Hi, I'd like a new kit for the school clubs and science centres that run building mornings for children from eight up. It's a little wooden robot that walks along a table and pushes its own batteries in a cart. We'd make about 3,000 a year. The clubs keep the toys in use all term and pay for whatever breaks, so they must be able to swap one broken piece without throwing away the rest. The children build it by hand, with no glue. A tool is allowed only for the batteries, and EN 62115 applies: I want the cells shut away so that nobody reaches them without one.

Built, it should stay within 175 mm long, 75 mm wide and 150 mm high, also while it walks, because it goes into the clubs' lockers and through the tunnel on their race table. Keep it under 200 g with batteries, since it will fall off that table. It only has to walk on smooth, dry surfaces indoors, at 80 mm a second or better on fresh batteries. It runs on 3 V, draws about 0.6 W and lasts 8 hours on a set of ordinary shop batteries. Children will lean on it, so a 10 N push at the very top mustn't break it.

We're a small laser-cutting workshop. There's no money for moulds, and our one bench hand can give each kit five minutes before it's packed. Material, bought parts and our own work together should stay under €6 a kit, without batteries.

## Design

**What the table and the clubs ask**

The toy carries only itself and its cells. I expect about 165 g, or 1.62 N, shared between one standing foot and the cart's wheels. I estimate 0.8 to 1.1 N on the foot. There are four load cases: walking, a child lifting the toy by its body so that the cart hangs from the arms, the 10 N push on the head, and a fall from the table.

**Two AA cells, lengthwise**

At 3 V and 0.6 W the current is 0.2 A, so 8 hours need 1.6 Ah. An alkaline AA cell gives that. An AAA cell holds about 1 Ah and stops after 5 hours. Two C cells add nearly 90 g and break the 200 g limit.

I buy a covered holder, 67 x 35 x 18.5 mm, with a screwed lid, slide switch, resettable fuse and leads. Laid across the cart, its length would push the width over the wheel pins from 61 to more than 90 mm. It therefore lies lengthwise in a bed of 71.5 x 36 mm.

**One motor, standing up**

A TT gear motor with a shaft on both sides drives both legs and is the cheapest geared drive I know. At 3 V it turns at 90 rpm free and stalls at 0.04 N m. Lying backward from its shaft, it would put the torso's rear 57 mm behind the shaft and make the toy about 187 mm long. Lying forward, it would push the cart about 10 mm ahead, and the head would still need a body of its own. It stands upright, and the torso is a box around it, 22.7 x 19 x 64.3 mm inside. The walls leave 0.2 mm and stop the case from turning, so its mounting screws aren't needed.

**A leg that slides instead of a linkage**

Each leg turns on a crank pin, and a guide pin 22 mm above slides in an upright slot in the arm. A rocking link could guide the leg too, but it adds a piece and a pivot per side, each with play.

The rubber band's seat lies 35.4 mm below the crank pin. With a throw of 7.5 mm, a step is 2 x 7.5 x (22 + 35.4) / 22 = 39 mm, and a turn gives 78 mm. Walking needs an estimated 0.007 N m on average, which leaves 90 x (1 - 0.007/0.04) = 74 rpm and 97 mm/s, or about 90 after play. The fuse has up to 1 ohm, which at 0.2 A takes 0.2 V and 6 rpm and leaves about 82 mm/s. A 5 mm throw gives 64 mm/s and fails. A 10 mm throw makes the crank sweep 16 mm, and the arm's lower edge is only 14.7 mm above the shaft. A shin 20 mm longer would lengthen the step, but lifts the walking head past 150 mm.

With the crank level, lifting takes 1.1 N x 7.5 mm = 0.008 N m. With friction I estimate a peak of 0.015 with waxed pivots and 0.022 dry, against 0.02 rated. The kit therefore asks for candle wax on pivots and slots.

**Standing on one foot**

At 1.1 N the foot carries 68% of the weight, so the centre of mass lies 32% of the way from foot to wheels. Rubber directly under its own leg, 20 mm off the middle, would leave that point about 6 mm outside the triangle of foot and wheels, and the toy would topple. So each foot is a bar 32 mm long that reaches across the middle. Its rubber lies 6 mm past the middle, which puts the point 3.6 mm inside the triangle; 3 mm nearer the bar's tip, only 1.5 mm would be left. The cranks point opposite ways. As the feet pass, one is 15 mm above the other, which leaves about 4 mm, before play, between the upper one's band and the lower one's bar.

Bare board slips on a table. A rubber band wound three times round the toe stands 2 mm below the heel, so it alone touches. I estimate 0.6 N of grip against 0.1 to 0.2 N of drag from the wheels.

**4 mm MDF for everything we cut**

Birch plywood is tougher, but costs more per sheet and its hidden voids cut unevenly. The €6 aim decides for MDF. The thickness comes from the motor: its shaft flats are 8 mm long, which is exactly a spacer and a crank of 4 mm each. The crank then ends flush with the shaft's tip. In 3 mm board the tip would stand 2 mm out, and the leg would have to run that much farther from the crank.

All 31 cut pieces, in 19 shapes, come from this one board by laser. Moulding is ruled out by the tooling. Hinge pins are flat T-shapes of the same board instead of turned steel. The hip and wheel pins measure 7.5 x 4 mm, 8.5 mm over the corners, and run in 9 mm holes.

**Joints that hold without glue**

A plain laser slot is either loose or too tight, as kerf and board vary. I put small round crush ribs in the slots, which narrow them by 0.35 mm. If slot and tab are each 0.1 mm off, 0.15 mm of grip remains. Ribs that bear on a board's uncut face take 0.2 mm. Tabs have a 0.5 mm lead-in.

Feet and wheel pins have split clips with 0.3 mm barbs. The hands are jaws that snap round the cart's 4 mm square handle bar, and a sloped barb wedges the bar so that it can't pivot. This joint makes figure and cart one frame. When the toy is lifted by the torso, about 96 g of cart, holder and cells hangs 38 mm ahead of the bar: 0.94 N x 38 mm = 36 N mm. Shared by two hands over a 4 mm bar, that is 4.5 N each. I estimate the wedge at 8 N.

**Leads, assembly and new cells**

The bench hand knots the two leads, hooks them through the motor's tags and solders them. The knots sit under a notch in the torso's top and take any pull. A plug would let a club change the motor without an iron, but costs money and bench time.

The child closes the torso round the motor and then adds bottom, top, arms and shoulder keys. Spacers go on the shaft, followed by each crank with its finished leg. The cart is pressed together, its wheels snapped on and its handle pushed into the hands. The holder goes in last.

The jaws overhang the bed by about 3 mm. For new cells the holder slides 3.9 mm forward, lifts out and is turned over to reach its lid screw. A 16 mm hole in the floor lets a finger push it up.

**Check against the brief**

The model that follows still lacks the plug and the stronger hands, crank pins and foot clips that I ask for below. All of them must be in before a kit is sold.

- Size: met. It is 154 mm long, 65 mm wide over the handle and 125 mm high, rising to about 132 mm as the body nods in walking; the limits are 175, 75 and 150 mm.
- Mass: met by estimate, 165 g against 200 g. A fall from the table is to be tested.
- Speed: to be tested. I expect 82 to 90 mm/s with waxed pivots, depending on the fuse's resistance. Dry pivots can briefly exceed the motor's rated torque, and their average of 0.013 N m leaves 61 rpm and at most 79 mm/s: missed, so the wax must be renewed in use.
- 3 V: met. 0.6 W and 8 hours: to be tested; both rest on 0.2 A.
- 10 N at the top: not met, by the sum for the hands. Pushed forward, the neck is about 12 mm wide and sees 10 N x 34 mm / 33 mm³ = 10 MPa, well under MDF's bending strength of about 23 MPa. The press fit alone could let the chest tip out of its notches, so a tab on each side of it runs on through a closed slot in the arm. If the chest tips about its lower fingers, the two tabs share 10 N x 87 mm / 35 mm = 25 N, which bends them by only about 2 MPa. Pushed straight down, about 7.5 N lands on a rear foot and 2.5 N on the wheels. That turns each hand with 2.5 N x 60 mm / 2 = 75 N mm, or 19 N over the bar, more than its wedge holds. At mid-step the foot takes about 10 N. Then 10 N x 27 mm / 16 mm³ = 17 MPa in the crank pin is near MDF's limit, and the foot's clip may pull out. A front foot takes about all 10 N with its crank near level, and 10 N x 7.5 mm = 0.075 N m drives the gearbox backward, against 0.04 at stall; its maker must say whether the teeth bear it, or a stronger gearbox is needed. Hands, crank pins and foot clips must be made strong enough for the whole toy to pass a 10 N test. Still to be worked out are a stop or a deeper grip that takes 75 N mm in each hand, and a pin and a clip that bear 10 N on the foot with room to spare.
- Built without glue: met. Whether an eight-year-old can press every joint home is to be tested. The only screw a user turns is in the battery lid, which also shuts the cells away.
- EN 62115: to be tested. A stalled motor draws about 0.5 A, and the holder bears 1 A. Without a fuse, a short could make leads and cells hot enough to burn a child. The holder therefore has a resettable one inside that carries 0.5 A and trips at 1 A, at some cost. It lets a stall's 1.5 W heat the closed torso, so that must be measured, and the fuse must trip lower if it gets too hot.
- Swapping one piece: not met for motor and battery holder, to be tested for the rest. Everything comes apart, the wheel pins once their clips are pinched and the chest with the head once cart, legs and arms are off, but flattened ribs grip less the second time, and a new motor or battery holder needs soldering. A term's wear on pivots and refitted ribs must be tested too, and the ribs deepened if they slip. The leads must have the plug after all, despite its cost and bench time. Still to be worked out is where it lies: clear of the legs, and without using up the leads' slack, since turning the holder over for new cells takes 78 of the 90 mm that are free.
- Five minutes at the bench: to be tested, with two knots, two solder joints and the plug.
- €6: not costed. One cheap board, board pins, no moulds and a standard motor serve it; the plug and the fused holder add to the cost. Quotes and the laser time per kit must settle it, and whether we can cut 3,000 a year.

Three weak spots remain. The hands' lower jaws are short springs for MDF and need a snap test; if they crack, the relief behind the bar must be longer. Sideways balance has only about 3.6 mm in hand at the highest foot load, reckoned to the band's middle; if the toy tips, the band must move toward the toy's middle. And nothing steers the toy, so runs through the tunnel must show whether it needs a guide.

design.py (build123d, millimetres) builds the pieces and their assembly, and ends with product, the parts list, where each made piece names the folder of its shop programs. Its other words: bodies: what moves as one, the first standing still; joins: how the copies of a body hold; joints: a tree, each at 0 in the pose drawn; stops: copies that meet at the end of a range; loops: pins that close a linkage; couples: gears, screws, belts and cables; rolls: how it runs on the floor; rocks: how it rocks; cables: drawn only; order: each copy with the way it comes from, and how far; show: about six seconds of the product at work; along: threaded on before the wire is fixed; in_place: wound, tied or threaded where it sits; yearly: how many are made in a year; spec: the ratings, loads, sizes and flows of such a product; drives: what moves each axis; tools: tool points with their payload; unit: two parts of one bought reducer or screw. Part 1 of 2:

FILE: design.py
"""Walking robot that pushes its batteries in a cart: a press-together kit of laser-cut MDF. +X is forward."""
from math import acos, asin, atan2, cos, degrees, hypot, pi, radians, sin, tan

from build123d import *


# Board and fits
T = 4  # slots follow the thickness of each batch of board
GRIP = 0.35  # two crush ribs narrow a slot by this; 0.15 is left when slot and tab are each 0.1 off
FACE_GRIP = 0.2  # ribs that bear on a face which the laser has not cut; 0.1 is left at worst
RIB_R, LIGHT_RIB_R, RIB_INSET = 2, 1, 1.5  # the light ribs are those on a board's faces
EASE, LEAD_IN = 0.1, 0.5  # clearance beside the ribs, and the chamfer of every tab
SNUG = 0.1  # clips and the cranks' bores are this tight on their flanks
CLIP_W, SPLIT_W, CLIP_TIP_W = 6, 2.6, 5.6  # split clip of the feet and the wheel pins; CLIP_W is its slot
CLIP_NECK = CLIP_W + SNUG
BARB = 0.3  # on clips and jaws, which it strains by under 1% in passing
PLAY, HIP_PLAY = 0.3, 0.15  # on each face of a wheel and of a leg
FREE_FIT, MOTOR_FIT = 0.5, 0.2  # across a pivot, and across the motor's room
TAB, LOOSE_TAB = 8, 7.8  # the loose ones only locate, except in the arms, where they lock the chest
CORNER = 3

# TT gear motor; heights count from its output axis
CASE_W, CASE_T, CASE_R, CASE_WALL = 22.5, 18.8, 5, 1.2
CASE_NOSE, CASE_TOP, GEAR_ROOM_TOP, CASE_SEAM = 11.3, 25.7, 21.5, 2.5
CRADLE_L, CRADLE_T = 11.5, 17.4
LUG_W, LUG_T, LUG_AT = 5.4, 3, 14.3
PEG_D, PEG_H, PEG_AT = 4, 2, 11
MOUNT_D, MOUNT_PITCH, MOUNT_AT = 3, 17.5, 20.5
SCREW_D, SCREW_L, SCREW_HEAD_D, SCREW_HEAD_H, SCREW_PITCH, SCREW_AT = 2, 12, 3.6, 1.4, 11.6, 23.4
HOOK_W, HOOK_L, HOOK_H, HOOK_AT = 4, 2.5, 1.9, 30.5
STRAP_W, STRAP_T, STRAP_EYE = 5, 0.5, 7
CAN_D, CAN_T, CAN_L, CAP_L, CAP_R, BOSS_D, BOSS_L = 20, 15, 20, 4.5, 1, 10, 2.3  # 130-size motor
BUSH_D, BUSH_L, SPINDLE_D = 6, 1.5, 2
TAG_AT, TAG_W, TAG_L, STRIP_T = 48, 2, 5, 0.4
TAG_EYE_X, TAG_EYE_D = 8, 1
SHAFT_D, SHAFT_FLAT, SHAFT_L, FLAT_L, SHAFT_WAIST, SHAFT_BORE, SHAFT_CHAMFER = 5.4, 3.7, 36.8, 8, 3, 1.8, 0.4
RUN = 0.1  # running clearance inside the gearbox
MODULE, BACKLASH = 0.5, 0.16
PINION_Z, CROWN_Z, FIRST_Z, IDLER_Z, SMALL_Z, LARGE_Z = 8, 24, 9, 36, 15, 30  # 3 x 4 x 2 x 2 = 48
PINION_AT, PINION_L = 15.8, 4.7
CROWN_R, CROWN_FACE, CROWN_DISC, CROWN_TIP = 6.7, 1.2, (-3.7, -2.7), -1.6
IDLER_SPAN, THIRD_SPAN, OUTPUT_SPAN = (-6.2, -4.2), (2.8, 4.6), (5.2, 7.6)  # each wheel's faces along Y
GEAR_PIN_D, GEAR_PIN_L, HUB_D, COLLAR_D = 2, 17.6, 4, 6.2
TAG_Y = -(CAN_T + STRIP_T) / 2
GEAR_PIN_AT = MODULE * (SMALL_Z + LARGE_Z) / 2
GEAR_END = CASE_T / 2 - CASE_WALL - 2 * RUN
MOTOR_TOP = CASE_TOP + CAN_L + CAP_L + BOSS_L

# Torso; heights count from its underside
ROOM_D, ROOM_W, FINGER = CASE_W + MOTOR_FIT, CASE_T + MOTOR_FIT, 13
ROOM_H = CASE_NOSE + MOTOR_TOP + STRAP_T  # top and bottom both bear on the motor
TORSO_D, TORSO_W, TORSO_H = ROOM_D + 2 * T, ROOM_W + 2 * T, ROOM_H + 2 * T
SHOULDER = T + ROOM_H
FINGERS_AT = (T + 1.5 * FINGER, T + 3.5 * FINGER)
LOCK_AT = FINGERS_AT[1] + (FINGER - TAB) / 2  # here the chest's upper fingers run on through the arms, which lock it
SHAFT_AT = T + CASE_NOSE
SPACER_D = 10
SHAFT_HOLE = SPACER_D + 2 * FREE_FIT  # the crank's spacer turns clear in it
GUIDE_W, WINDOW_L, WINDOW_AT = 7.8, 28, SHAFT_AT + 22  # the guide pin's stroke leaves 1.2 free at each end
WIRE_NOTCH_W, WIRE_NOTCH_H, WIRE_NOTCH_R = 11, 2.8, 1.3  # passes the leads but not their knots
KNOT_X, KNOT_Y = 4.6, -7.5
KEY_AT, KEY_W, KEY_HEAD = SHOULDER - 7, 16.5, 22

# Head; heights count from the shoulder
HEAD_W, HEAD_H, HEAD_R = 27, 36, 8
COLLAR_W, NECK_W, NECK_AT, NECK_R, CHEEK_AT, CHEEK_R = 15.5, 10.5, 2, 1.5, 8.5, 7
EYE_D, EYE_PITCH, EYE_AT, PUPIL_D, PUPIL_DROP = 7, 13, 25, 4, 2
SMILE_W, SMILE_AT, UPPER_LIP, LOWER_LIP = 16, 18, 2.4, 6.5

# Arm
ARM_LOW = T + 2 * FINGER
FOREARM_H, SHOULDER_X, ELBOW_X, ARM_R = 10.5, 18.5, 24.5, 2.5
SLIT_X, SLIT_W, SLIT_H, SLIT_TIP_R = 8, 8.5, 14, 1.3  # the slit ends 4 below the slot for the chest's tab
HAND_D, HAND_X, HAND_AT, JAW_TIP_R = 13, 48.5, ARM_LOW + 5.3, 0.4
JAW_OUT, JAW_TIP_H = 3, 1  # the lower jaw tapers to a point ahead of the handle bar
RELIEF_L, RELIEF_W = 4, 1  # the relief lies behind the handle bar and lets the lower jaw spring
JAW_GAP, JAW_PRELOAD = 0.2, 0.15  # the lower jaw is clear under the bar, and its barb's 45 degree back is drawn into the bar's edge

# Cranks, pins, legs and feet
THROW, CRANK_W, CRANK_END, CRANK_R = 7.5, 15, 5.5, 4.5
PIN_HEAD, PIN_HEAD_R, PIVOT_D = 15, 1.5, 9
JOURNAL_W, TENON_W = 7.5, 6  # the journal's corners run in PIVOT_D with FREE_FIT
GUIDE_PIN_W, GUIDE_PIN_L = 9.5, 9.5  # clears the motor's peg even when the leg lies against the arm
THIGH, SHIN, LEG_W, BOSS_OD, LEG_TOP_D = 22, 30, 11, 18.5, 14.5
HEEL_L, HEEL_W, HEEL_TAPER, HEEL_R = 5, 7, 7, 2
FOOT_L, FOOT_H, TOE_L, TOE_R, TOE_DROP = 32, 9, 5.2, 1, 1.7  # TOE_L keeps the band near the toy's middle, for balance
FOOT_CLIP_OUT, FOOT_CREST, FOOT_SPLIT_IN = 4.5, 2.5, 3.5  # the split runs through the ankle and on into the bar
FOOT_CATCH = 0.2  # each barb begins with a step at 45 degrees, which draws the bar against the leg
BAND_TURNS, BAND_W, BAND_T, BAND_SEAT = 3, 1.4, 1.6, 7
SEAT_DROP = 1.9  # the band stands 2 below the heel, and the hip's play lets it rise 1.2 at most
SEAT_REACH = SHIN + SEAT_DROP + BAND_SEAT / 2
BAND_AT = FOOT_L - TOE_L - BAND_TURNS * BAND_W / 2

# Cart; lengths count from its middle, heights from its underside
BED_L, BED_W, CART_L, CART_H = 71.5, 36, 86.5, 22.5  # a holder up to 69 long can tip in the bed without wedging
CART_W, FRONT_W = BED_W + 2 * T, 52
FLOOR_TAB_X, BACK_TAB_AT = 21.5, 8.5
WHEEL_D, AXLE_X, AXLE_DROP, EAR_D = 24, 22.5, 5.5, 17
WHEEL_CLIP_OUT = 5  # stands out inside the ear
WHEEL_BARB_L, WHEEL_SPLIT_AT = 0.5, 0.5  # the split ends this near the head
HANDLE_L, KNOB_D, HANDLE_R = 65, 7, 2
PUSH_HOLE_D = 16  # a finger lifts the battery holder from below
WALL_X = (BED_L + T) / 2

# Covered 2 x AA holder with slide switch, lid downward; lengths count from its middle, heights from its underside
HOLDER_L, HOLDER_W, HOLDER_H, HOLDER_R, HOLDER_WALL = 67, 35, 18.5, 1.5, 1.6
CELL_D, CELL_L, CELL_R, CELL_NUB_D, CELL_NUB_L = 14.3, 50.3, 0.5, 5.1, 1.2  # IEC LR6
CELL_Y, CELL_BAY_W, BAY_REAR, PARTITION_T = 7.85, 14.7, -23.8, 1
CONTACT_W, SPRING_WIRE, SPRING_TURNS, SPRING_R = 9, 0.5, 4, (3.8, 2)
SWITCH_X, SWITCH_Y, SWITCH_SIZE, SWITCH_TAG_L = -27.5, -1.5, (3.7, 8.6, 4), 4.5
SLIDER_W, SLIDER_OUT, SLIDER_TRAVEL = 3.2, 1.7, 3
CATCH_AT, CATCH_SIZE = (26.5, 11), (1.5, 6, 1.2)
LID_SCREW_AT, LID_SCREW_L, LID_POST_D = (-28.5, -13.8), 6, 4.6  # a toy's cells lie behind a screw
LEAD_D, RED_AT, BLACK_AT = 1.3, (-28.3, 6), (-30.8, 7.8)
CORE_D, LEAD_HOOK_R = 0.5, 0.55  # the lead's tinned strands, and the hook that is bent in them
FUSE_L, FUSE_W, FUSE_T, FUSE_END = 4.5, 3.2, 0.6, 0.8  # chip with a terminal at each end: one on the minus tag, one under the black lead
FUSE_X = BLACK_AT[0] + (FUSE_L - LEAD_D) / 2
BAY_FRONT = HOLDER_L / 2 - HOLDER_WALL
SPRING_L = BAY_FRONT - BAY_REAR - 2 * STRIP_T - CELL_L
SWITCH_TOP = HOLDER_H - HOLDER_WALL
SWITCH_TAG_Z = SWITCH_TOP - SWITCH_SIZE[2] + STRIP_T / 2
PLUS_TAG_Z, MINUS_TAG_Z = SWITCH_TAG_Z - STRIP_T, HOLDER_H / 2  # plus lies against the switch's tag, minus stays clear of it

# Stance: right crank pin to the rear, right foot and both wheels on the floor
CRANK_ANGLE = 177
PIN_X, PIN_Z = THROW * cos(radians(CRANK_ANGLE)), -THROW * sin(radians(CRANK_ANGLE))
LEG_ANGLE = degrees(asin(-PIN_X / THIGH))
SOLE = SEAT_REACH * cos(radians(LEG_ANGLE)) + T / 2 * sin(radians(LEG_ANGLE)) + BAND_T
SHAFT_Z = SOLE - PIN_Z
TORSO_Z = SHAFT_Z - SHAFT_AT
AXLE_Z = WHEEL_D / 2
CART_Z = AXLE_Z + AXLE_DROP
GRIP_X = 49.5  # middle of the handle bar
CART_X = GRIP_X + WALL_X
HANDLE_AT = TORSO_Z + HAND_AT - CART_Z
HOLDER_SLIDE = BED_L - HOLDER_L - 2 * PLAY  # forward, out from under the hands

# Middle planes of the boards, from the inside out
SIDE_Y = (ROOM_W + T) / 2
ARM_Y = SIDE_Y + T
SPACER_Y = SHAFT_L / 2 - FLAT_L + T / 2  # against the shoulders at which the shaft's flats end
CRANK_Y = SPACER_Y + T  # against the spacer, which leaves it flush with the shaft's tip
LEG_Y = max(SHAFT_L / 2, CRANK_Y + T / 2) + HIP_PLAY + T / 2  # clear of both, also with a thin batch of board
CRANK_PIN_Y = LEG_Y + T / 2 + HIP_PLAY
CART_SIDE_Y = (BED_W + T) / 2
WHEEL_Y = CART_SIDE_Y + T + PLAY
WHEEL_PIN_Y = WHEEL_Y + T / 2 + PLAY

UP = (Align.CENTER, Align.MIN)
DOWN = (Align.CENTER, Align.MAX)
STANDING = (Align.CENTER, Align.CENTER, Align.MIN)
HANGING = (Align.CENTER, Align.CENTER, Align.MAX)


def corners(sketch, *points):
    """The corners of a sketch that lie nearest to these points."""
    return [sketch.vertices().sort_by_distance((*point, 0))[0] for point in points]


def both_sides(half):
    """An outline that is symmetric about X = 0, from its right half."""
    return [*half, *[(-x, y) for x, y in reversed(half)]]


def ribbed(width, length, grip=GRIP, rib_r=RIB_R, ease=EASE):
    """A slot for a tab of this width along X, with a crush rib on each flank."""
    with BuildSketch() as slot:
        Rectangle(width + ease, length)
        with GridLocations(width - grip + 2 * rib_r, 0, 2, 1):
            Circle(rib_r, mode=Mode.SUBTRACT)
    return slot.sketch


def mortise(width, grip=GRIP):
    """A closed slot for a tenon of this width along X: a rib on each of its edges, and two on each face so that it cannot rock."""
    with BuildSketch() as slot:
        add(ribbed(width, T + EASE, grip))
        with GridLocations(width - 2 * RIB_INSET, T - FACE_GRIP + 2 * LIGHT_RIB_R, 2, 2):
            Circle(LIGHT_RIB_R, mode=Mode.SUBTRACT)
    return slot.sketch


def halving(depth):
    """A ribbed slot for a board that crosses, from its chamfered mouth at Y = 0 upward."""
    with BuildSketch() as slot:
        with Locations((0, depth / 2)):
            add(ribbed(T, depth, FACE_GRIP, LIGHT_RIB_R))
        RegularPolygon(T / 2 + LEAD_IN, 4)
    return slot.sketch


def tabs(length, width):
    """A strip along X whose two ends are tabs, with their lead-ins."""
    with BuildSketch() as strip:
        Rectangle(length, width)
        chamfer(strip.vertices(), LEAD_IN)
    return strip.sketch


def flatted(d, flats):
    with BuildSketch() as section:
        Circle(d / 2)
        Rectangle(d, flats, mode=Mode.INTERSECT)
    return section.sketch


# Cut pieces: each lies in XY, with the middle of the board at Z = 0

def make_torso_side():
    with BuildPart() as side:
        with BuildSketch():
            with Locations((0, TORSO_H / 2)):
                Rectangle(TORSO_D, ROOM_H)
                add(tabs(TORSO_H, TAB), rotation=90)
            with Locations(*[(s * (ROOM_D + T) / 2, at) for s in (-1, 1) for at in FINGERS_AT]):
                add(ribbed(FINGER, T), rotation=90, mode=Mode.SUBTRACT)
            with Locations((0, SHAFT_AT)):
                Circle(SHAFT_HOLE / 2, mode=Mode.SUBTRACT)
            with Locations((0, WINDOW_AT)):  # takes the guide pin, and the motor's peg and strap hook
                SlotOverall(WINDOW_L, GUIDE_W, rotation=90, mode=Mode.SUBTRACT)
            with Locations((0, KEY_AT)):
                add(mortise(KEY_W), mode=Mode.SUBTRACT)
        extrude(amount=T / 2, both=True)
    return side.part


def fingered_wall():
    """What back and chest share: the wall, its four fingers, and the tab that locates the bottom."""
    with BuildSketch() as wall:
        with Locations((0, T)):
            Rectangle(ROOM_W, ROOM_H, align=UP)
            add(tabs(2 * T, LOOSE_TAB), rotation=90)
        with Locations(*[(0, at) for at in FINGERS_AT]):
            add(tabs(TORSO_W, FINGER))
    return wall.sketch


def make_torso_back():
    with BuildPart() as back:
        extrude(fingered_wall(), amount=T / 2, both=True)
        with BuildSketch():
            with Locations((0, SHOULDER)):
                add(tabs(2 * T, LOOSE_TAB), rotation=90)
        extrude(amount=T / 2, both=True)
    return back.part


def make_chest():
    half = [(COLLAR_W / 2, SHOULDER), (NECK_W / 2, SHOULDER + NECK_AT), (HEAD_W / 2, SHOULDER + CHEEK_AT), (HEAD_W / 2, SHOULDER + HEAD_H)]
    lip = SHOULDER + SMILE_AT
    with BuildPart() as chest:
        extrude(fingered_wall(), amount=T / 2, both=True)
        with BuildSketch():  # tabs that the arms lock
            with Locations((0, LOCK_AT)):
                add(tabs(TORSO_W + 2 * T, LOOSE_TAB))
        extrude(amount=T / 2, both=True)
        with BuildSketch() as head:
            Polygon(*both_sides(half), align=None)
            for point, radius in zip(half[1:], (NECK_R, CHEEK_R, HEAD_R)):
                fillet(corners(head, *both_sides([point])), radius)
        extrude(amount=T / 2, both=True)
        with BuildSketch():  # eyes
            with Locations((-EYE_PITCH / 2, SHOULDER + EYE_AT), (EYE_PITCH / 2, SHOULDER + EYE_AT)):
                Circle(EYE_D / 2)
                with Locations((0, -PUPIL_DROP)):
                    Circle(PUPIL_D / 2, mode=Mode.SUBTRACT)
        extrude(amount=T / 2, both=True, mode=Mode.SUBTRACT)
        with BuildSketch():  # smile
            with BuildLine():
                ThreePointArc((-SMILE_W / 2, lip), (0, lip - LOWER_LIP), (SMILE_W / 2, lip))
                ThreePointArc((SMILE_W / 2, lip), (0, lip - UPPER_LIP), (-SMILE_W / 2, lip))
            make_face()
        extrude(amount=T / 2, both=True, mode=Mode.SUBTRACT)
    return chest.part


def make_torso_top():
    with BuildPart() as top:
        with BuildSketch():
            with Locations((-T / 2, 0)):  # ends behind the neck
                Rectangle(TORSO_D - T, TORSO_W)
            with Locations((0, -SIDE_Y), (0, SIDE_Y)):
                add(ribbed(TAB, T), mode=Mode.SUBTRACT)
            with Locations((-(ROOM_D + T) / 2, 0)):
                Rectangle(T, TAB, mode=Mode.SUBTRACT)
            with Locations((0, -ROOM_W / 2)):  # the leads come up here from the motor's tags
                RectangleRounded(WIRE_NOTCH_W, WIRE_NOTCH_H, WIRE_NOTCH_R, align=UP, mode=Mode.SUBTRACT)
        extrude(amount=T / 2, both=True)
    return top.part


def make_torso_bottom():
    with BuildPart() as bottom:
        with BuildSketch():
            Rectangle(TORSO_D, TORSO_W)
            with GridLocations(0, 2 * SIDE_Y, 1, 2):
                add(ribbed(TAB, T), mode=Mode.SUBTRACT)
            with GridLocations(ROOM_D + T, 0, 2, 1):
                Rectangle(T, TAB, mode=Mode.SUBTRACT)
            add(ribbed(LUG_W, LUG_T + EASE, FACE_GRIP), mode=Mode.SUBTRACT)  # grips the TT motor's lug, 5.4 x 3
        extrude(amount=T / 2, both=True)
    return bottom.part


def make_arm():
    shoulder, elbow = (SHOULDER_X, SHOULDER), (ELBOW_X, ARM_LOW + FOREARM_H)
    slit_foot, slit_tip = (SLIT_X + SLIT_W, ARM_LOW), ARM_LOW + SLIT_H - SLIT_TIP_R
    rear, front, low, high = GRIP_X - T / 2, GRIP_X + T / 2, HAND_AT - T / 2, HAND_AT + T / 2  # faces of the handle bar
    root, tip, jaw_top = rear - RELIEF_L, front + JAW_OUT, low - JAW_GAP
    ramp = [(front + rise - JAW_PRELOAD, low + rise) for rise in (BARB, -JAW_GAP)]
    with BuildPart() as arm:
        with BuildSketch() as plate:
            Polygon((-TORSO_D / 2, ARM_LOW), (HAND_X, ARM_LOW), (HAND_X, elbow[1]), elbow, shoulder, (-TORSO_D / 2, SHOULDER), align=None)
            with Locations((HAND_X, HAND_AT)):
                Circle(HAND_D / 2)
            with Locations((rear, high), (root, jaw_top)):
                Rectangle(HAND_D, HAND_D, align=(Align.MIN, Align.MAX), mode=Mode.SUBTRACT)
            fillet(plate.vertices().group_by(Axis.X)[-1], JAW_TIP_R)  # lead-in of the upper jaw
            # Lower jaw: a tapered spring, whose barb snaps up ahead of the bar and wedges it against upper jaw and throat, so that it cannot pivot
            Polygon((root, ARM_LOW), (tip, low - JAW_TIP_H), (tip, low - BARB), *ramp, (root, jaw_top), align=None)
            with Locations((rear, jaw_top + RELIEF_W / 2)):
                SlotOverall(2 * RELIEF_L, RELIEF_W, mode=Mode.SUBTRACT)
            with BuildLine():  # gap between body and upper arm
                Polyline((SLIT_X, slit_tip), (SLIT_X, ARM_LOW), slit_foot, (SLIT_X + 2 * SLIT_TIP_R, slit_tip))
                ThreePointArc((SLIT_X + 2 * SLIT_TIP_R, slit_tip), (SLIT_X + SLIT_TIP_R, ARM_LOW + SLIT_H), (SLIT_X, slit_tip))
            make_face(mode=Mode.SUBTRACT)
            fillet(corners(plate, shoulder, elbow, slit_foot), ARM_R)
            with Locations((0, WINDOW_AT)):  # guide slot, open downward
                SlotOverall(WINDOW_L, GUIDE_W, rotation=90, mode=Mode.SUBTRACT)
            chamfer(corners(plate, *both_sides([(GUIDE_W / 2, ARM_LOW)])), LEAD_IN)
            with Locations(((ROOM_D + T) / 2, LOCK_AT)):  # closed slot that locks the chest's tab
                Rectangle(T + 2 * EASE, TAB, mode=Mode.SUBTRACT)
            with Locations((0, KEY_AT)):
                add(mortise(KEY_W), mode=Mode.SUBTRACT)
        extrude(amount=T / 2, both=True)
    return arm.part


def t_pin(head_w, shank):
    """A flat pin: the head below Y = 0, and above it a shank of which this is the right half."""
    with BuildSketch() as pin:
        Polygon(*both_sides([(head_w / 2, -T), (head_w / 2, 0), *shank]), align=None)
        fillet(pin.vertices().group_by(Axis.Y)[0], PIN_HEAD_R)
    return pin.sketch


def tenon(width, start, end):
    """The right half of a plain tenon along Y, with its lead-in."""
    return [(width / 2, start), (width / 2, end - LEAD_IN), (width / 2 - LEAD_IN, end)]


def make_shoulder_key():
    with BuildPart() as key:
        extrude(t_pin(KEY_HEAD, tenon(KEY_W, 0, 2 * T)), amount=T / 2, both=True)
    return key.part


def make_crank_pin():
    journal = CRANK_PIN_Y - CRANK_Y - T / 2
    with BuildPart() as pin:
        extrude(t_pin(PIN_HEAD, [(JOURNAL_W / 2, 0), (JOURNAL_W / 2, journal), *tenon(TENON_W, journal, journal + T)]), amount=T / 2, both=True)
    return pin.part


def make_guide_pin():
    # Its own shank slides and rocks in the arm's slot. Leaning at the ends of a step, where the stride is set, it spans 7
    # of the slot's 7.8, so play costs under 4% of the stride; in between, the push of the foot keeps it against one flank.
    with BuildPart() as pin:
        extrude(t_pin(PIN_HEAD, tenon(GUIDE_PIN_W, 0, GUIDE_PIN_L)), amount=T / 2, both=True)
    return pin.part


def make_wheel_pin():
    journal = T + 2 * PLAY
    ledge, tip, crest = journal + T + EASE, journal + T + WHEEL_CLIP_OUT, CLIP_W / 2 + BARB
    shank = [(JOURNAL_W / 2, 0), (JOURNAL_W / 2, journal), (CLIP_NECK / 2, journal), (CLIP_NECK / 2, ledge),
             (crest, ledge), (crest, ledge + WHEEL_BARB_L), (CLIP_TIP_W / 2, tip)]
    with BuildPart() as pin:
        with BuildSketch():
            add(t_pin(PIN_HEAD, shank))
            with Locations((0, tip)):
                SlotOverall(2 * (tip - WHEEL_SPLIT_AT), SPLIT_W, rotation=90, mode=Mode.SUBTRACT)
        extrude(amount=T / 2, both=True)
    return pin.part


def make_crank_spacer():
    # Slips on the TT motor's flats up to their shoulders, inside the torso's wall, and is the crank's stop
    with BuildPart() as spacer:
        with BuildSketch():
            Circle(SPACER_D / 2)
            add(flatted(SHAFT_D + EASE, SHAFT_FLAT + EASE), rotation=90, mode=Mode.SUBTRACT)
        extrude(amount=T / 2, both=True)
    return spacer.part


def make_crank():
    with BuildPart() as crank:
        with BuildSketch():
            with Locations((THROW / 2, 0)):
                RectangleRounded(THROW + 2 * CRANK_END, CRANK_W, CRANK_R)
            with Locations((THROW, 0)):
                add(mortise(TENON_W), rotation=90, mode=Mode.SUBTRACT)
        extrude(amount=T / 2, both=True)
        with BuildSketch():  # pressed on the TT motor's shaft, 5.4 with 3.7 across the flats
            Circle((SHAFT_D - SNUG) / 2)  # centres it; the flats carry the torque
            add(ribbed(SHAFT_FLAT, SHAFT_D, ease=0), mode=Mode.INTERSECT)
        extrude(amount=T / 2, both=True, mode=Mode.SUBTRACT)
    return crank.part


def make_leg():
    end = -SHIN - HEEL_L
    with BuildPart() as leg:
        with BuildSketch() as link:
            Polygon(*both_sides([(HEEL_W / 2, end), (LEG_W / 2, end + HEEL_TAPER), (LEG_W / 2, THIGH)]), align=None)
            fillet(link.vertices().group_by(Axis.Y)[0], HEEL_R)
            Circle(BOSS_OD / 2)
            Circle(PIVOT_D / 2, mode=Mode.SUBTRACT)
            with Locations((0, THIGH)):
                Circle(LEG_TOP_D / 2)
                add(mortise(GUIDE_PIN_W, FACE_GRIP), rotation=90, mode=Mode.SUBTRACT)  # light at its ends, where the wall is thin
            with Locations((0, -SHIN)):  # the ankle bears only the spring of the foot's clip
                Rectangle(T + EASE, CLIP_W, mode=Mode.SUBTRACT)
        extrude(amount=T / 2, both=True)
    return leg.part


def make_foot():
    # +X is downward: the bar dips toward its toe, and comes nearly level as the load takes up the hip's play
    tip = -T - FOOT_CLIP_OUT
    prong = [(CLIP_TIP_W / 2, tip), (CLIP_W / 2 + BARB, -T - FOOT_CREST), (CLIP_W / 2 + FOOT_CATCH, -T - FOOT_CATCH), (CLIP_NECK / 2, -T), (CLIP_NECK / 2, 0)]
    with BuildPart() as foot:
        with BuildSketch() as bar:
            Polygon((FOOT_H / 2, 0), (TOE_DROP + FOOT_H / 2, FOOT_L), (TOE_DROP - FOOT_H / 2, FOOT_L), (-FOOT_H / 2, 0), align=None)
            Polygon(*both_sides(prong), align=None)
            with Locations((0, tip)):
                SlotOverall(2 * (FOOT_SPLIT_IN - tip), SPLIT_W, rotation=90, mode=Mode.SUBTRACT)
            with Locations((SEAT_DROP, BAND_AT)), GridLocations(BAND_SEAT + T, 0, 2, 1):  # seat of the rubber band
                Rectangle(T, BAND_TURNS * BAND_W, mode=Mode.SUBTRACT)
            fillet(bar.vertices().group_by(Axis.Y)[-1], TOE_R)
        extrude(amount=T / 2, both=True)
    return foot.part


def make_cart_side():
    with BuildPart() as side:
        with BuildSketch() as wall:
            Rectangle(CART_L, CART_H, align=UP)
            fillet(wall.vertices().group_by(Axis.Y)[-1], CORNER)
            with Locations((AXLE_X, -AXLE_DROP)):  # ear for the wheel pin
                Circle(EAR_D / 2)
                Rectangle(EAR_D, AXLE_DROP, align=UP)
                Rectangle(CLIP_W, T + EASE, mode=Mode.SUBTRACT)
            with Locations((-FLOOR_TAB_X, T / 2), (FLOOR_TAB_X, T / 2)):  # the front one lies behind the wheel
                add(ribbed(TAB, T + EASE), mode=Mode.SUBTRACT)
            with Locations((-WALL_X, BACK_TAB_AT)):
                add(mortise(TAB), rotation=90, mode=Mode.SUBTRACT)
            with Locations((WALL_X, CART_H)):  # for the front
                add(halving(CART_H / 2), rotation=180, mode=Mode.SUBTRACT)
        extrude(amount=T / 2, both=True)
    return side.part


def make_cart_floor():
    with BuildPart() as floor:
        with BuildSketch():
            Rectangle(BED_L, BED_W)
            with GridLocations(2 * FLOOR_TAB_X, 0, 2, 1):
                add(tabs(CART_W, TAB), rotation=90)
            Circle(PUSH_HOLE_D / 2, mode=Mode.SUBTRACT)
        extrude(amount=T / 2, both=True)
    return floor.part


def make_cart_back():
    bar = T / 2
    armpit, knob_x = (CART_W / 2, HANDLE_AT - bar), (HANDLE_L - KNOB_D) / 2
    half = [(BED_W / 2, 0), (BED_W / 2, CART_H), (CART_W / 2, CART_H), armpit, (knob_x, HANDLE_AT - bar), (knob_x, HANDLE_AT + bar)]
    with BuildPart() as back:
        with BuildSketch() as wall:
            Polygon(*both_sides(half), align=None)
            fillet(corners(wall, *both_sides([armpit])), HANDLE_R)
            with Locations((-knob_x, HANDLE_AT), (knob_x, HANDLE_AT)):
                Circle(KNOB_D / 2)
            with Locations((0, BACK_TAB_AT)):
                add(tabs(CART_W, TAB))
            with Locations((-ARM_Y, HANDLE_AT - bar), (ARM_Y, HANDLE_AT - bar)):  # windows for the lower jaws
                Rectangle(T + EASE, T, align=DOWN, mode=Mode.SUBTRACT)
        extrude(amount=T / 2, both=True)
    return back.part


def make_cart_front():
    with BuildPart() as front:
        with BuildSketch() as wall:
            Rectangle(FRONT_W, CART_H, align=UP)
            fillet(wall.vertices().group_by(Axis.Y)[-1], CORNER)
            with Locations((-CART_SIDE_Y, 0), (CART_SIDE_Y, 0)):  # for the sides
                add(halving(CART_H / 2), mode=Mode.SUBTRACT)
        extrude(amount=T / 2, both=True)
    return front.part


def make_wheel():
    with BuildPart() as wheel:
        with BuildSketch():
            Circle(WHEEL_D / 2)
            Circle(PIVOT_D / 2, mode=Mode.SUBTRACT)
        extrude(amount=T / 2, both=True)
    return wheel.part


# Bought: rubber band, as it lies wound round the foot

def make_rubber_band():
    with BuildPart() as band:
        for turn in range(BAND_TURNS):
            with BuildSketch(Plane.XZ.offset((turn - BAND_TURNS / 2) * BAND_W)):
                RectangleRounded(BAND_SEAT + 2 * BAND_T, T + 2 * BAND_T, BAND_T)
            loop = extrude(amount=BAND_W, mode=Mode.PRIVATE)
            add(loop.chamfer(BAND_W / 4, None, loop.faces().filter_by(Axis.Y).edges()))
        Box(BAND_SEAT, FOOT_L, T, mode=Mode.SUBTRACT)
    return band.part


# Bought: TT gear motor, upright, its output along Y through the origin

def across(y):
    """The sketch plane at this Y; it extrudes toward -Y."""
    return Plane.XZ.offset(-y)


def spur(teeth):
    """Involute teeth of 20 degrees, one of them pointing along +Y."""
    pitch = MODULE * teeth / 2
    base, root, tip = pitch * cos(radians(20)), pitch - 1.25 * MODULE, pitch + 0.9 * MODULE

    def flank(r, side, tooth):
        slope = acos(min(base / r, 1))
        half = (pi * MODULE / 2 - BACKLASH) / (2 * pitch) + tan(radians(20)) - radians(20) - tan(slope) + slope
        angle = pi / 2 + 2 * pi * tooth / teeth + side * half
        return r * cos(angle), r * sin(angle)

    with BuildSketch() as gear:
        with BuildLine():
            for k in range(teeth):
                ThreePointArc(*[flank(r, -1, k) for r in (root, pitch, tip)])
                Line(flank(tip, -1, k), flank(tip, 1, k))
                ThreePointArc(*[flank(r, 1, k) for r in (tip, pitch, root)])
                Line(flank(root, 1, k), flank(root, -1, k + 1))
        make_face()
    return gear.sketch


def toothed(teeth, y0, y1):
    return extrude(across(y1) * spur(teeth), amount=y1 - y0, dir=(0, -1, 0))


def rod(d, y0, y1, mode=Mode.ADD):
    return extrude(Face(Wire.make_circle(d / 2, across(y1))), amount=y1 - y0, dir=(0, -1, 0), mode=mode)


def gear_case(keep):
    with BuildPart() as case:
        with Locations((0, 0, -CASE_NOSE)):
            Box(CASE_W, CASE_T, CASE_NOSE + CASE_TOP, align=STANDING)
        fillet(case.edges().filter_by(Axis.Y).group_by(Axis.Z)[0], CASE_R)
        with BuildSketch(Plane.XZ) as room:
            with Locations((0, CASE_WALL - CASE_NOSE)):
                Rectangle(CASE_W - 2 * CASE_WALL, GEAR_ROOM_TOP + CASE_NOSE - CASE_WALL, align=UP)
            fillet(room.vertices().group_by(Axis.Y)[0], CASE_R - CASE_WALL)
            with Locations((-MOUNT_PITCH / 2, MOUNT_AT), (MOUNT_PITCH / 2, MOUNT_AT)):
                Circle(MOUNT_D / 2 + CASE_WALL, mode=Mode.SUBTRACT)
        extrude(amount=CASE_T / 2 - CASE_WALL, both=True, mode=Mode.SUBTRACT)
        with BuildSketch(Plane.XY.offset(CASE_TOP)):  # cradle of the motor
            add(flatted(CASE_W - 2 * RUN, CRADLE_T))
            add(flatted(CAN_D, CAN_T), mode=Mode.SUBTRACT)
        extrude(amount=CRADLE_L)
        with Locations((0, 0, GEAR_ROOM_TOP)):
            Cylinder(BUSH_D / 2, CASE_TOP - GEAR_ROOM_TOP, align=STANDING, mode=Mode.SUBTRACT)
        with Locations(*[(0, s * (CRADLE_T + HOOK_H) / 2, HOOK_AT) for s in (-1, 1)]):
            Box(HOOK_W, HOOK_H, HOOK_L)
        with BuildSketch(Plane.XZ):  # lug
            with Locations((0, -CASE_NOSE)):
                Rectangle(LUG_W, LUG_AT - CASE_NOSE, align=DOWN)
            with Locations((0, -LUG_AT)):
                Circle(LUG_W / 2)
                Circle(MOUNT_D / 2, mode=Mode.SUBTRACT)
        extrude(amount=LUG_T / 2, both=True)
        with Locations(across(-CASE_T / 2)):
            with Locations((0, PEG_AT)):
                Cylinder(PEG_D / 2, PEG_H, align=STANDING)
            Hole((SHAFT_D + RUN) / 2)
            with Locations((-MOUNT_PITCH / 2, MOUNT_AT), (MOUNT_PITCH / 2, MOUNT_AT)):
                Hole(MOUNT_D / 2)
            with Locations((-SCREW_PITCH / 2, SCREW_AT), (SCREW_PITCH / 2, SCREW_AT)):
                CounterBoreHole(SCREW_D / 2, SCREW_HEAD_D / 2 + RUN, SCREW_HEAD_H, CASE_T - CASE_WALL)
        with Locations(Plane.XZ * Pos(0, GEAR_PIN_AT)):
            Cylinder(GEAR_PIN_D / 2, GEAR_PIN_L, mode=Mode.SUBTRACT)
        split(bisect_by=across(-CASE_SEAM), keep=keep)
    return case.part


def make_gear_case():
    return gear_case(Keep.BOTTOM)


def make_gear_cover():
    return gear_case(Keep.TOP)


def make_case_screws():
    with BuildPart() as screws:
        with Locations(across(-CASE_T / 2)):
            with Locations((-SCREW_PITCH / 2, SCREW_AT), (SCREW_PITCH / 2, SCREW_AT)):
                Cylinder(SCREW_D / 2, SCREW_HEAD_H + SCREW_L, align=HANGING)
                Cylinder(SCREW_HEAD_D / 2, SCREW_HEAD_H, align=HANGING)
                Box(SCREW_D, SCREW_D / 4, SCREW_HEAD_H, mode=Mode.SUBTRACT)  # cross recess
                Box(SCREW_D / 4, SCREW_D, SCREW_HEAD_H, mode=Mode.SUBTRACT)
    return screws.part


def make_motor_can():
    with BuildPart() as can:
        extrude(Plane.XY.offset(CASE_TOP) * flatted(CAN_D, CAN_T), amount=CAN_L)
        with Locations((0, 0, CASE_TOP - BUSH_L)):
            Cylinder(BUSH_D / 2, BUSH_L, align=STANDING)
        Hole((SPINDLE_D + RUN) / 2, depth=MOTOR_TOP)
    return can.part


def make_motor_cap():
    with BuildPart() as cap:
        extrude(Plane.XY.offset(CASE_TOP + CAN_L) * flatted(CAN_D, CAN_T), amount=CAP_L)
        fillet(cap.faces().sort_by(Axis.Z)[-1].edges(), CAP_R)
        with Locations((0, 0, MOTOR_TOP - BOSS_L)):
            Cylinder(BOSS_D / 2, BOSS_L, align=STANDING)
        Hole((SPINDLE_D + RUN) / 2, depth=MOTOR_TOP - BOSS_L)
    return cap.part


def make_motor_tags():
    # They lie on the cap's flat, and their eyes stand out beyond it
    with BuildPart() as tags:
        with BuildSketch(across(TAG_Y)), Locations((0, TAG_AT)):
            with GridLocations(2 * TAG_EYE_X + TAG_W - TAG_L, 0, 2, 1):
                SlotOverall(TAG_L, TAG_W)
            with GridLocations(2 * TAG_EYE_X, 0, 2, 1):
                Circle(TAG_EYE_D / 2, mode=Mode.SUBTRACT)
        extrude(amount=STRIP_T / 2, both=True)
    return tags.part


def make_motor_strap():
    low = HOOK_AT - STRAP_EYE / 2
    with BuildPart() as strap:
        with BuildSketch(Plane.YZ) as loop:
            with Locations((0, low)):
                Rectangle(CRADLE_T + 2 * STRAP_T, MOTOR_TOP + STRAP_T - low, align=UP)
                Rectangle(CRADLE_T, MOTOR_TOP - low, align=UP, mode=Mode.SUBTRACT)
            fillet(loop.vertices().group_by(Axis.Y)[-2], CORNER - STRAP_T)
            fillet(loop.vertices().group_by(Axis.Y)[-1], CORNER)
        extrude(amount=STRAP_W / 2, both=True)
        with Locations(*[(0, s * (CRADLE_T + STRAP_T) / 2, HOOK_AT) for s in (-1, 1)]):
            Box(STRAP_EYE, STRAP_T, STRAP_EYE)
            Box(HOOK_W, STRAP_T, HOOK_L, mode=Mode.SUBTRACT)
    return strap.part


def make_motor_rotor():
    with BuildPart() as rotor:
        extrude(Plane.XY.offset(PINION_AT) * spur(PINION_Z), amount=PINION_L)
        with Locations((0, 0, PINION_AT)):
            Cylinder(SPINDLE_D / 2, MOTOR_TOP - BOSS_L - RUN - PINION_AT, align=STANDING)
    return rotor.part


def make_gear_pin():
    with BuildPart() as pin:
        rod(GEAR_PIN_D, -GEAR_PIN_L / 2, GEAR_PIN_L / 2)
    return pin.part


def make_crown_gear():
    back, face = CROWN_DISC
    with BuildPart() as gear:
        toothed(FIRST_Z, -GEAR_END, back)
        rod(2 * CROWN_R, back, face)
        rod(HUB_D, face, THIRD_SPAN[0] - 2 * RUN)
        with BuildSketch(across(CROWN_TIP)):
            with PolarLocations(CROWN_R - RUN - CROWN_FACE / 2, CROWN_Z, start_angle=90):
                Rectangle(CROWN_FACE, MODULE - RUN)
        extrude(amount=CROWN_TIP - face)
        rod(GEAR_PIN_D + RUN, -GEAR_END, GEAR_END, Mode.SUBTRACT)
    return gear.part


def make_idler_gear():
    with BuildPart() as gear:
        toothed(IDLER_Z, *IDLER_SPAN)
        rod(COLLAR_D, IDLER_SPAN[1], THIRD_SPAN[0] - 2 * RUN)
        toothed(SMALL_Z, THIRD_SPAN[0] - 2 * RUN, OUTPUT_SPAN[0] - 2 * RUN)
        rod(SHAFT_WAIST + RUN, -GEAR_END, GEAR_END, Mode.SUBTRACT)
    return gear.part


def make_third_gear():
    with BuildPart() as gear:
        toothed(LARGE_Z, *THIRD_SPAN)
        toothed(SMALL_Z, THIRD_SPAN[1], GEAR_END)
        rod(GEAR_PIN_D + RUN, -GEAR_END, GEAR_END, Mode.SUBTRACT)
    return gear.part


def make_output_shaft():
    with BuildPart() as shaft:
        rod(SHAFT_D, -SHAFT_L / 2, SHAFT_L / 2)
        with Locations(*[(x * (SHAFT_FLAT + SHAFT_D) / 2, y * SHAFT_L / 2, 0) for x in (-1, 1) for y in (-1, 1)]):
            Box(SHAFT_D, 2 * FLAT_L, SHAFT_D, mode=Mode.SUBTRACT)  # flats
        chamfer([edge for end in (0, -1) for edge in shaft.edges().group_by(Axis.Y)[end]], SHAFT_CHAMFER)
        rod(SHAFT_D, IDLER_SPAN[0] - 2 * RUN, OUTPUT_SPAN[0], Mode.SUBTRACT)
        rod(SHAFT_WAIST, IDLER_SPAN[0] - 2 * RUN, OUTPUT_SPAN[0])
        rod(COLLAR_D, -GEAR_END, IDLER_SPAN[0] - 2 * RUN)
        rod(COLLAR_D, OUTPUT_SPAN[1], GEAR_END)
        toothed(LARGE_Z, *OUTPUT_SPAN)
        rod(SHAFT_BORE, -SHAFT_L / 2, -TORSO_W / 2, Mode.SUBTRACT)
        rod(SHAFT_BORE, TORSO_W / 2, SHAFT_L / 2, Mode.SUBTRACT)
    return shaft.part


# Bought: battery holder with its switch and leads, and the cells

def make_holder_case():
    room_h = HOLDER_H - HOLDER_WALL
    with BuildPart() as case:
        with BuildSketch():
            RectangleRounded(HOLDER_L, HOLDER_W, HOLDER_R)
        extrude(amount=HOLDER_H)
        fillet(case.faces().sort_by(Axis.Z)[-1].edges(), HOLDER_WALL / 2)
        with BuildSketch():  # rebate for the lid
            RectangleRounded(HOLDER_L - HOLDER_WALL, HOLDER_W - HOLDER_WALL, HOLDER_R - HOLDER_WALL / 2)
        extrude(amount=HOLDER_WALL, mode=Mode.SUBTRACT)
        with BuildSketch():  # two cell bays, and the switch's room behind them
            with Locations((BAY_REAR, -CELL_Y), (BAY_REAR, CELL_Y)):
                Rectangle(BAY_FRONT - BAY_REAR, CELL_BAY_W, align=(Align.MIN, Align.CENTER))
            with Locations((BAY_FRONT, 0)):
                Rectangle(SPRING_L, CELL_BAY_W, align=(Align.MAX, Align.CENTER))
            with Locations((-BAY_FRONT, 0)):
                Rectangle(BAY_FRONT + BAY_REAR - PARTITION_T, HOLDER_W - 2 * HOLDER_WALL, align=(Align.MIN, Align.CENTER))
        extrude(amount=room_h, mode=Mode.SUBTRACT)
        with Locations((BAY_REAR - PARTITION_T / 2, -CELL_Y, PLUS_TAG_Z), (BAY_REAR - PARTITION_T / 2, CELL_Y, MINUS_TAG_Z)):
            Box(PARTITION_T, TAG_W, STRIP_T, mode=Mode.SUBTRACT)  # the contacts' tags pass the partition
        with BuildSketch(Plane.XY.offset(room_h)):
            with Locations((SWITCH_X, SWITCH_Y)):
                Rectangle(SLIDER_W + 2 * RUN, SLIDER_W + SLIDER_TRAVEL)
            with Locations(RED_AT, BLACK_AT):
                Circle(LEAD_D / 2 + 2 * RUN)
        extrude(amount=HOLDER_WALL, mode=Mode.SUBTRACT)
        with Locations((*CATCH_AT, HOLDER_H)):
            Box(*CATCH_SIZE, mode=Mode.SUBTRACT)
        with Locations((*LID_SCREW_AT, HOLDER_WALL)):
            Cylinder(LID_POST_D / 2, room_h - HOLDER_WALL, align=STANDING)
            Cylinder(SCREW_D / 2, LID_SCREW_L, align=STANDING, mode=Mode.SUBTRACT)
    return case.part


def make_holder_lid():
    with BuildPart() as lid:
        with BuildSketch():
            RectangleRounded(HOLDER_L - HOLDER_WALL, HOLDER_W - HOLDER_WALL, HOLDER_R - HOLDER_WALL / 2)
        extrude(amount=HOLDER_WALL)
        with Locations(Pos(*LID_SCREW_AT) * Rot(180, 0, 0)):
            CounterSinkHole(SCREW_D / 2 + RUN, SCREW_HEAD_D / 2, counter_sink_angle=90)
    return lid.part


def make_lid_screw():
    with BuildPart() as screw:
        Cone(SCREW_HEAD_D / 2, SCREW_D / 2, (SCREW_HEAD_D - SCREW_D) / 2, align=STANDING)
        Cylinder(SCREW_D / 2, LID_SCREW_L, align=STANDING)
        Box(SCREW_D, SCREW_D / 4, SCREW_HEAD_H, mode=Mode.SUBTRACT)  # cross recess
        Box(SCREW_D / 4, SCREW_D, SCREW_HEAD_H, mode=Mode.SUBTRACT)
    return screw.part


def make_lead_end():
    with BuildPart() as end:
        Torus(LEAD_HOOK_R, CORE_D / 2, rotation=(0, 90, 0))
    return end.part


def make_lead_knot():
    with BuildPart() as knot:
        Torus(LEAD_D, LEAD_D / 2, align=HANGING)
    return knot.part


def rear_contact(tag_end, tag_z):
    with BuildPart() as contact:
        with Locations((BAY_REAR + STRIP_T / 2, 0, HOLDER_H / 2)):
            Box(STRIP_T, CONTACT_W, CONTACT_W)
        with Locations((BAY_REAR, 0, tag_z)):
            Box(BAY_REAR - tag_end, TAG_W, STRIP_T, align=(Align.MAX, Align.CENTER, Align.CENTER))
    return contact.part


def make_plus_contact():
    return rear_contact(SWITCH_X - SWITCH_SIZE[0] / 2, PLUS_TAG_Z)


def make_minus_contact():
    return rear_contact(FUSE_X + FUSE_L / 2 - FUSE_END, MINUS_TAG_Z)


def make_fuse():
    with BuildPart() as fuse:
        with Locations((FUSE_X, 0, MINUS_TAG_Z + STRIP_T / 2)):
            Box(FUSE_L, FUSE_W, FUSE_T, align=STANDING)
    return fuse.part


def make_bridge_contact():
    with BuildPart() as bridge:
        with Locations((BAY_FRONT - STRIP_T / 2, 0, HOLDER_H / 2)):
            Box(STRIP_T, 2 * CELL_Y + CONTACT_W, CONTACT_W)
    return bridge.part


def make_cell_spring():
    """Conical, drawn 0.2 into the cell that it presses."""
    height = SPRING_L - SPRING_WIRE + 2 * RUN
    with BuildPart() as spring:
        with BuildLine():
            coil = Helix(height / SPRING_TURNS, height, SPRING_R[0], center=(0, 0, SPRING_WIRE / 2), cone_angle=-degrees(asin((SPRING_R[0] - SPRING_R[1]) / height)))
        with BuildSketch(Plane(coil @ 0, z_dir=coil % 0)):
            Circle(SPRING_WIRE / 2)
        sweep(is_frenet=True)
    return spring.part


def make_slide_switch():
    with BuildPart() as switch:
        with Locations((SWITCH_X, SWITCH_Y, SWITCH_TOP)):
            Box(*SWITCH_SIZE, align=HANGING)
            Box(SLIDER_W + 2 * RUN, SLIDER_W + SLIDER_TRAVEL, SWITCH_SIZE[2], mode=Mode.SUBTRACT)
        with Locations((SWITCH_X, SWITCH_Y, SWITCH_TAG_Z)):  # a tag at each end
            Box(SWITCH_SIZE[0], SWITCH_SIZE[1] + 2 * SWITCH_TAG_L, STRIP_T)
    return switch.part


def make_switch_knob():
    with BuildPart() as knob:
        with Locations((SWITCH_X, SWITCH_Y + SLIDER_TRAVEL / 2, SWITCH_TOP - SWITCH_SIZE[2] / 2)):
            Box(SLIDER_W, SLIDER_W, SWITCH_SIZE[2] / 2 + HOLDER_WALL + SLIDER_OUT, align=STANDING)
        chamfer(knob.faces().sort_by(Axis.Z)[-1].edges(), 2 * RUN)
    return knob.part


def make_cell():
    with BuildPart() as cell:
        Cylinder(CELL_D / 2, CELL_L - CELL_NUB_L, align=STANDING)
        fillet(cell.edges().filter_by(GeomType.CIRCLE), CELL_R)
        Cylinder(CELL_NUB_D / 2, CELL_L, align=STANDING)
    return cell.part

# Places; -1 is the robot's right side, 1 its left
SIDES = (-1, 1)
LENGTHWISE, CROSSWISE, ON_EDGE = Location(Plane.XZ), Location(Plane.YZ), Rot(0, 90, 0)
INWARD = {-1: Rot(0, 0, 0), 1: Rot(0, 0, 180)}
TORSO, MOTOR, CART = Pos(0, 0, TORSO_Z), Pos(0, 0, SHAFT_Z), Pos(CART_X, 0, CART_Z)
HOLDER = CART * Pos(PLAY - (BED_L - HOLDER_L) / 2, 0, T)
LEAD_END = {s: MOTOR * Pos(s * TAG_EYE_X, TAG_Y, TAG_AT + (TAG_EYE_D + TAG_W) / 4) for s in SIDES}
KNOT = {s: TORSO * Pos(s * KNOT_X, KNOT_Y, SHOULDER) for s in SIDES}
CRANK = {s: MOTOR * Rot(0, CRANK_ANGLE + 90 * (s + 1), 0) for s in SIDES}
LEG = {s: MOTOR * Pos(-s * PIN_X, 0, -s * PIN_Z) * Rot(0, -s * LEG_ANGLE, 0) for s in SIDES}
FOOT = {s: LEG[s] * Pos(0, s * (LEG_Y - T / 2), -SHIN) * INWARD[s] * ON_EDGE for s in SIDES}
AXLE = CART * Pos(AXLE_X, 0, -AXLE_DROP)

# Each gear is turned so that its teeth meet the gaps of the one before
THIRD_ANGLE = 180 + 180 / SMALL_Z - CRANK_ANGLE * LARGE_Z / SMALL_Z
IDLER_ANGLE = 180 / SMALL_Z - (THIRD_ANGLE - 180) * LARGE_Z / SMALL_Z
CROWN_ANGLE = 180 + 180 / FIRST_Z - IDLER_ANGLE * IDLER_Z / FIRST_Z
ROTOR_ANGLE = 180 / PINION_Z + CROWN_ANGLE * CROWN_Z / PINION_Z
GEAR_PIN = MOTOR * Pos(0, 0, GEAR_PIN_AT)

if __name__ == "__main__":
    torso_side, arm, shoulder_key = make_torso_side(), make_arm(), make_shoulder_key()
    spacer, crank, crank_pin, leg, guide_pin = make_crank_spacer(), make_crank(), make_crank_pin(), make_leg(), make_guide_pin()
    foot, band, cart_side, wheel, wheel_pin = make_foot(), make_rubber_band(), make_cart_side(), make_wheel(), make_wheel_pin()
    spring, cell, knot, lead_end = make_cell_spring(), make_cell(), make_lead_knot(), make_lead_end()
    assembly = Compound(children=[
        *[TORSO * Pos(0, s * SIDE_Y, 0) * LENGTHWISE * torso_side for s in SIDES],  # Torso side
        TORSO * Pos(-(ROOM_D + T) / 2, 0, 0) * CROSSWISE * make_torso_back(),  # Torso back-1
        TORSO * Pos((ROOM_D + T) / 2, 0, 0) * CROSSWISE * make_chest(),  # Chest with head-1
        TORSO * Pos(0, 0, TORSO_H - T / 2) * make_torso_top(),  # Torso top-1
        TORSO * Pos(0, 0, T / 2) * make_torso_bottom(),  # Torso bottom-1
        *[TORSO * Pos(0, s * ARM_Y, 0) * LENGTHWISE * arm for s in SIDES],  # Arm
        *[TORSO * Pos(0, s * (ARM_Y + T / 2), KEY_AT) * INWARD[s] * shoulder_key for s in SIDES],  # Shoulder key
        *[CRANK[s] * Pos(0, s * SPACER_Y, 0) * LENGTHWISE * spacer for s in SIDES],  # Crank spacer
        *[CRANK[s] * Pos(0, s * CRANK_Y, 0) * LENGTHWISE * crank for s in SIDES],  # Crank
        *[CRANK[s] * Pos(THROW, s * CRANK_PIN_Y, 0) * INWARD[s] * ON_EDGE * crank_pin for s in SIDES],  # Crank pin
        *[LEG[s] * Pos(0, s * LEG_Y, 0) * LENGTHWISE * leg for s in SIDES],  # Leg
        *[LEG[s] * Pos(0, s * (LEG_Y + T / 2), THIGH) * INWARD[s] * ON_EDGE * guide_pin for s in SIDES],  # Guide pin
        *[FOOT[s] * foot for s in SIDES],  # Foot
        *[FOOT[s] * Pos(SEAT_DROP, BAND_AT, 0) * band for s in SIDES],  # Rubber band
        *[CART * Pos(0, s * CART_SIDE_Y, 0) * LENGTHWISE * cart_side for s in SIDES],  # Cart side
        CART * Pos(0, 0, T / 2) * make_cart_floor(),  # Cart floor-1
        CART * Pos(-WALL_X, 0, 0) * CROSSWISE * make_cart_back(),  # Cart back-1
        CART * Pos(WALL_X, 0, 0) * CROSSWISE * make_cart_front(),  # Cart front-1
        *[AXLE * Pos(0, s * WHEEL_Y, 0) * LENGTHWISE * wheel for s in SIDES],  # Wheel
        *[AXLE * Pos(0, s * WHEEL_PIN_Y, 0) * INWARD[s] * wheel_pin for s in SIDES],  # Wheel pin
        MOTOR * make_gear_case(),  # Gear case-1
        MOTOR * make_gear_cover(),  # Gear cover-1
        MOTOR * make_case_screws(),  # Case screws-1
        MOTOR * make_motor_can(),  # Motor can-1
        MOTOR * make_motor_cap(),  # Motor cap-1
        MOTOR * make_motor_tags(),  # Motor tags-1
        MOTOR * make_motor_strap(),  # Motor strap-1
        MOTOR * Rot(0, 0, ROTOR_ANGLE) * make_motor_rotor(),  # Motor rotor-1
        GEAR_PIN * make_gear_pin(),  # Gear pin-1
        GEAR_PIN * Rot(0, CROWN_ANGLE, 0) * make_crown_gear(),  # Crown gear-1
        MOTOR * Rot(0, IDLER_ANGLE, 0) * make_idler_gear(),  # Idler gear-1
        GEAR_PIN * Rot(0, THIRD_ANGLE, 0) * make_third_gear(),  # Third gear-1
        CRANK[-1] * make_output_shaft(),  # Output shaft-1
        HOLDER * make_holder_case(),  # Battery holder-1
        HOLDER * make_holder_lid(),  # Battery lid-1
        HOLDER * Pos(*LID_SCREW_AT) * make_lid_screw(),  # Lid screw-1
        HOLDER * Pos(0, -CELL_Y, 0) * make_plus_contact(),  # Plus contact-1
        HOLDER * Pos(0, CELL_Y, 0) * make_minus_contact(),  # Minus contact-1
        HOLDER * Pos(0, CELL_Y, 0) * make_fuse(),  # Fuse-1
        HOLDER * make_bridge_contact(),  # Bridge contact-1
        HOLDER * Pos(BAY_FRONT - STRIP_T, -CELL_Y, HOLDER_H / 2) * Rot(0, -90, 0) * spring,  # Cell spring-1
        HOLDER * Pos(BAY_REAR + STRIP_T, CELL_Y, HOLDER_H / 2) * Rot(0, 90, 0) * spring,  # Cell spring-2
        HOLDER * make_slide_switch(),  # Slide switch-1
        HOLDER * make_switch_knob(),  # Switch knob-1
        HOLDER * Pos(BAY_FRONT - STRIP_T - SPRING_L, -CELL_Y, HOLDER_H / 2) * Rot(0, -90, 0) * cell,  # Cell-1
        HOLDER * Pos(BAY_REAR + STRIP_T + SPRING_L, CELL_Y, HOLDER_H / 2) * Rot(0, 90, 0) * cell,  # Cell-2
        *[LEAD_END[s] * lead_end for s in SIDES],  # Lead end
        KNOT[-1] * knot,  # Red lead knot-1
        KNOT[1] * knot,  # Black lead knot-1
    ])


def spot(place, x=0, y=0, z=0):
    return list((place * Pos(x, y, z)).position)


def cut(folder, finish=None):
    return {"folder": folder, "material": "MDF", "finish": finish or RED}


def bought(unit, material, finish, grams, **more):
    return {"bought": unit, "material": material, "finish": finish, "grams": grams, **more}


def lead(colour, points):
    return {"d": LEAD_D, "finish": f"{colour} plastic", "through": [["frame", at, way] for at, way in points]}


RED = "#c84a40 paint"  # on the faces only: the edges stay dark, as cut
GEAR_MOTOR = "TT gear motor with 1:48 gearbox, 3-6 V, 90 rpm and 0.15 A at 3 V, shaft on both sides"
BATTERY_BOX = "battery holder with screwed lid, on-off slide switch and resettable fuse (carries 0.5 A, trips at 1 A, 1 ohm at most), 2 x AA, 67 x 35 x 18.5, 3 V 1 A"
MOTOR_COPIES = ["Gear case-1", "Gear cover-1", "Case screws-1", "Motor can-1", "Motor cap-1", "Motor tags-1", "Motor strap-1",
                "Motor rotor-1", "Gear pin-1", "Crown gear-1", "Idler gear-1", "Third gear-1", "Output shaft-1"]
HOLDER_COPIES = ["Battery holder-1", "Plus contact-1", "Minus contact-1", "Fuse-1", "Bridge contact-1", "Cell spring-1", "Cell spring-2", "Slide switch-1", "Switch knob-1"]
PAIRS = [(-1, 1, "right"), (1, 2, "left")]
X, Y, Z = [1, 0, 0], [0, 1, 0], [0, 0, 1]
STEP = 2 * THROW * (THIGH + SEAT_REACH) / THIGH  # stroke of a foot; two steps a turn


def gait(turned):
    """After the crank has turned so far: how far the toy has come, and how far the lower foot tips it about the wheels."""
    rock = 0
    for crank_angle in (CRANK_ANGLE + turned, CRANK_ANGLE + turned + 180):
        x, z = THROW * cos(radians(crank_angle)), -THROW * sin(radians(crank_angle))
        lean = asin(-x / THIGH)
        for edge in (-T / 2, T / 2):
            behind = CART_X + AXLE_X - (x - SEAT_REACH * sin(lean) + edge * cos(lean))
            below = AXLE_Z - (SHAFT_Z + z - SEAT_REACH * cos(lean) - edge * sin(lean))
            rock = max(rock, degrees(atan2(below, behind) - asin((AXLE_Z - BAND_T) / hypot(behind, below))))
    steps, phase = divmod(CRANK_ANGLE + turned, 180)
    come = STEP * (steps + (cos(radians(CRANK_ANGLE)) - cos(radians(phase))) / 2)
    return {"crank": turned, "rock": round(rock, 2), "roll": round(come, 1)}


product = {
    "name": "Walking robot with cart",
    "yearly": 3000,
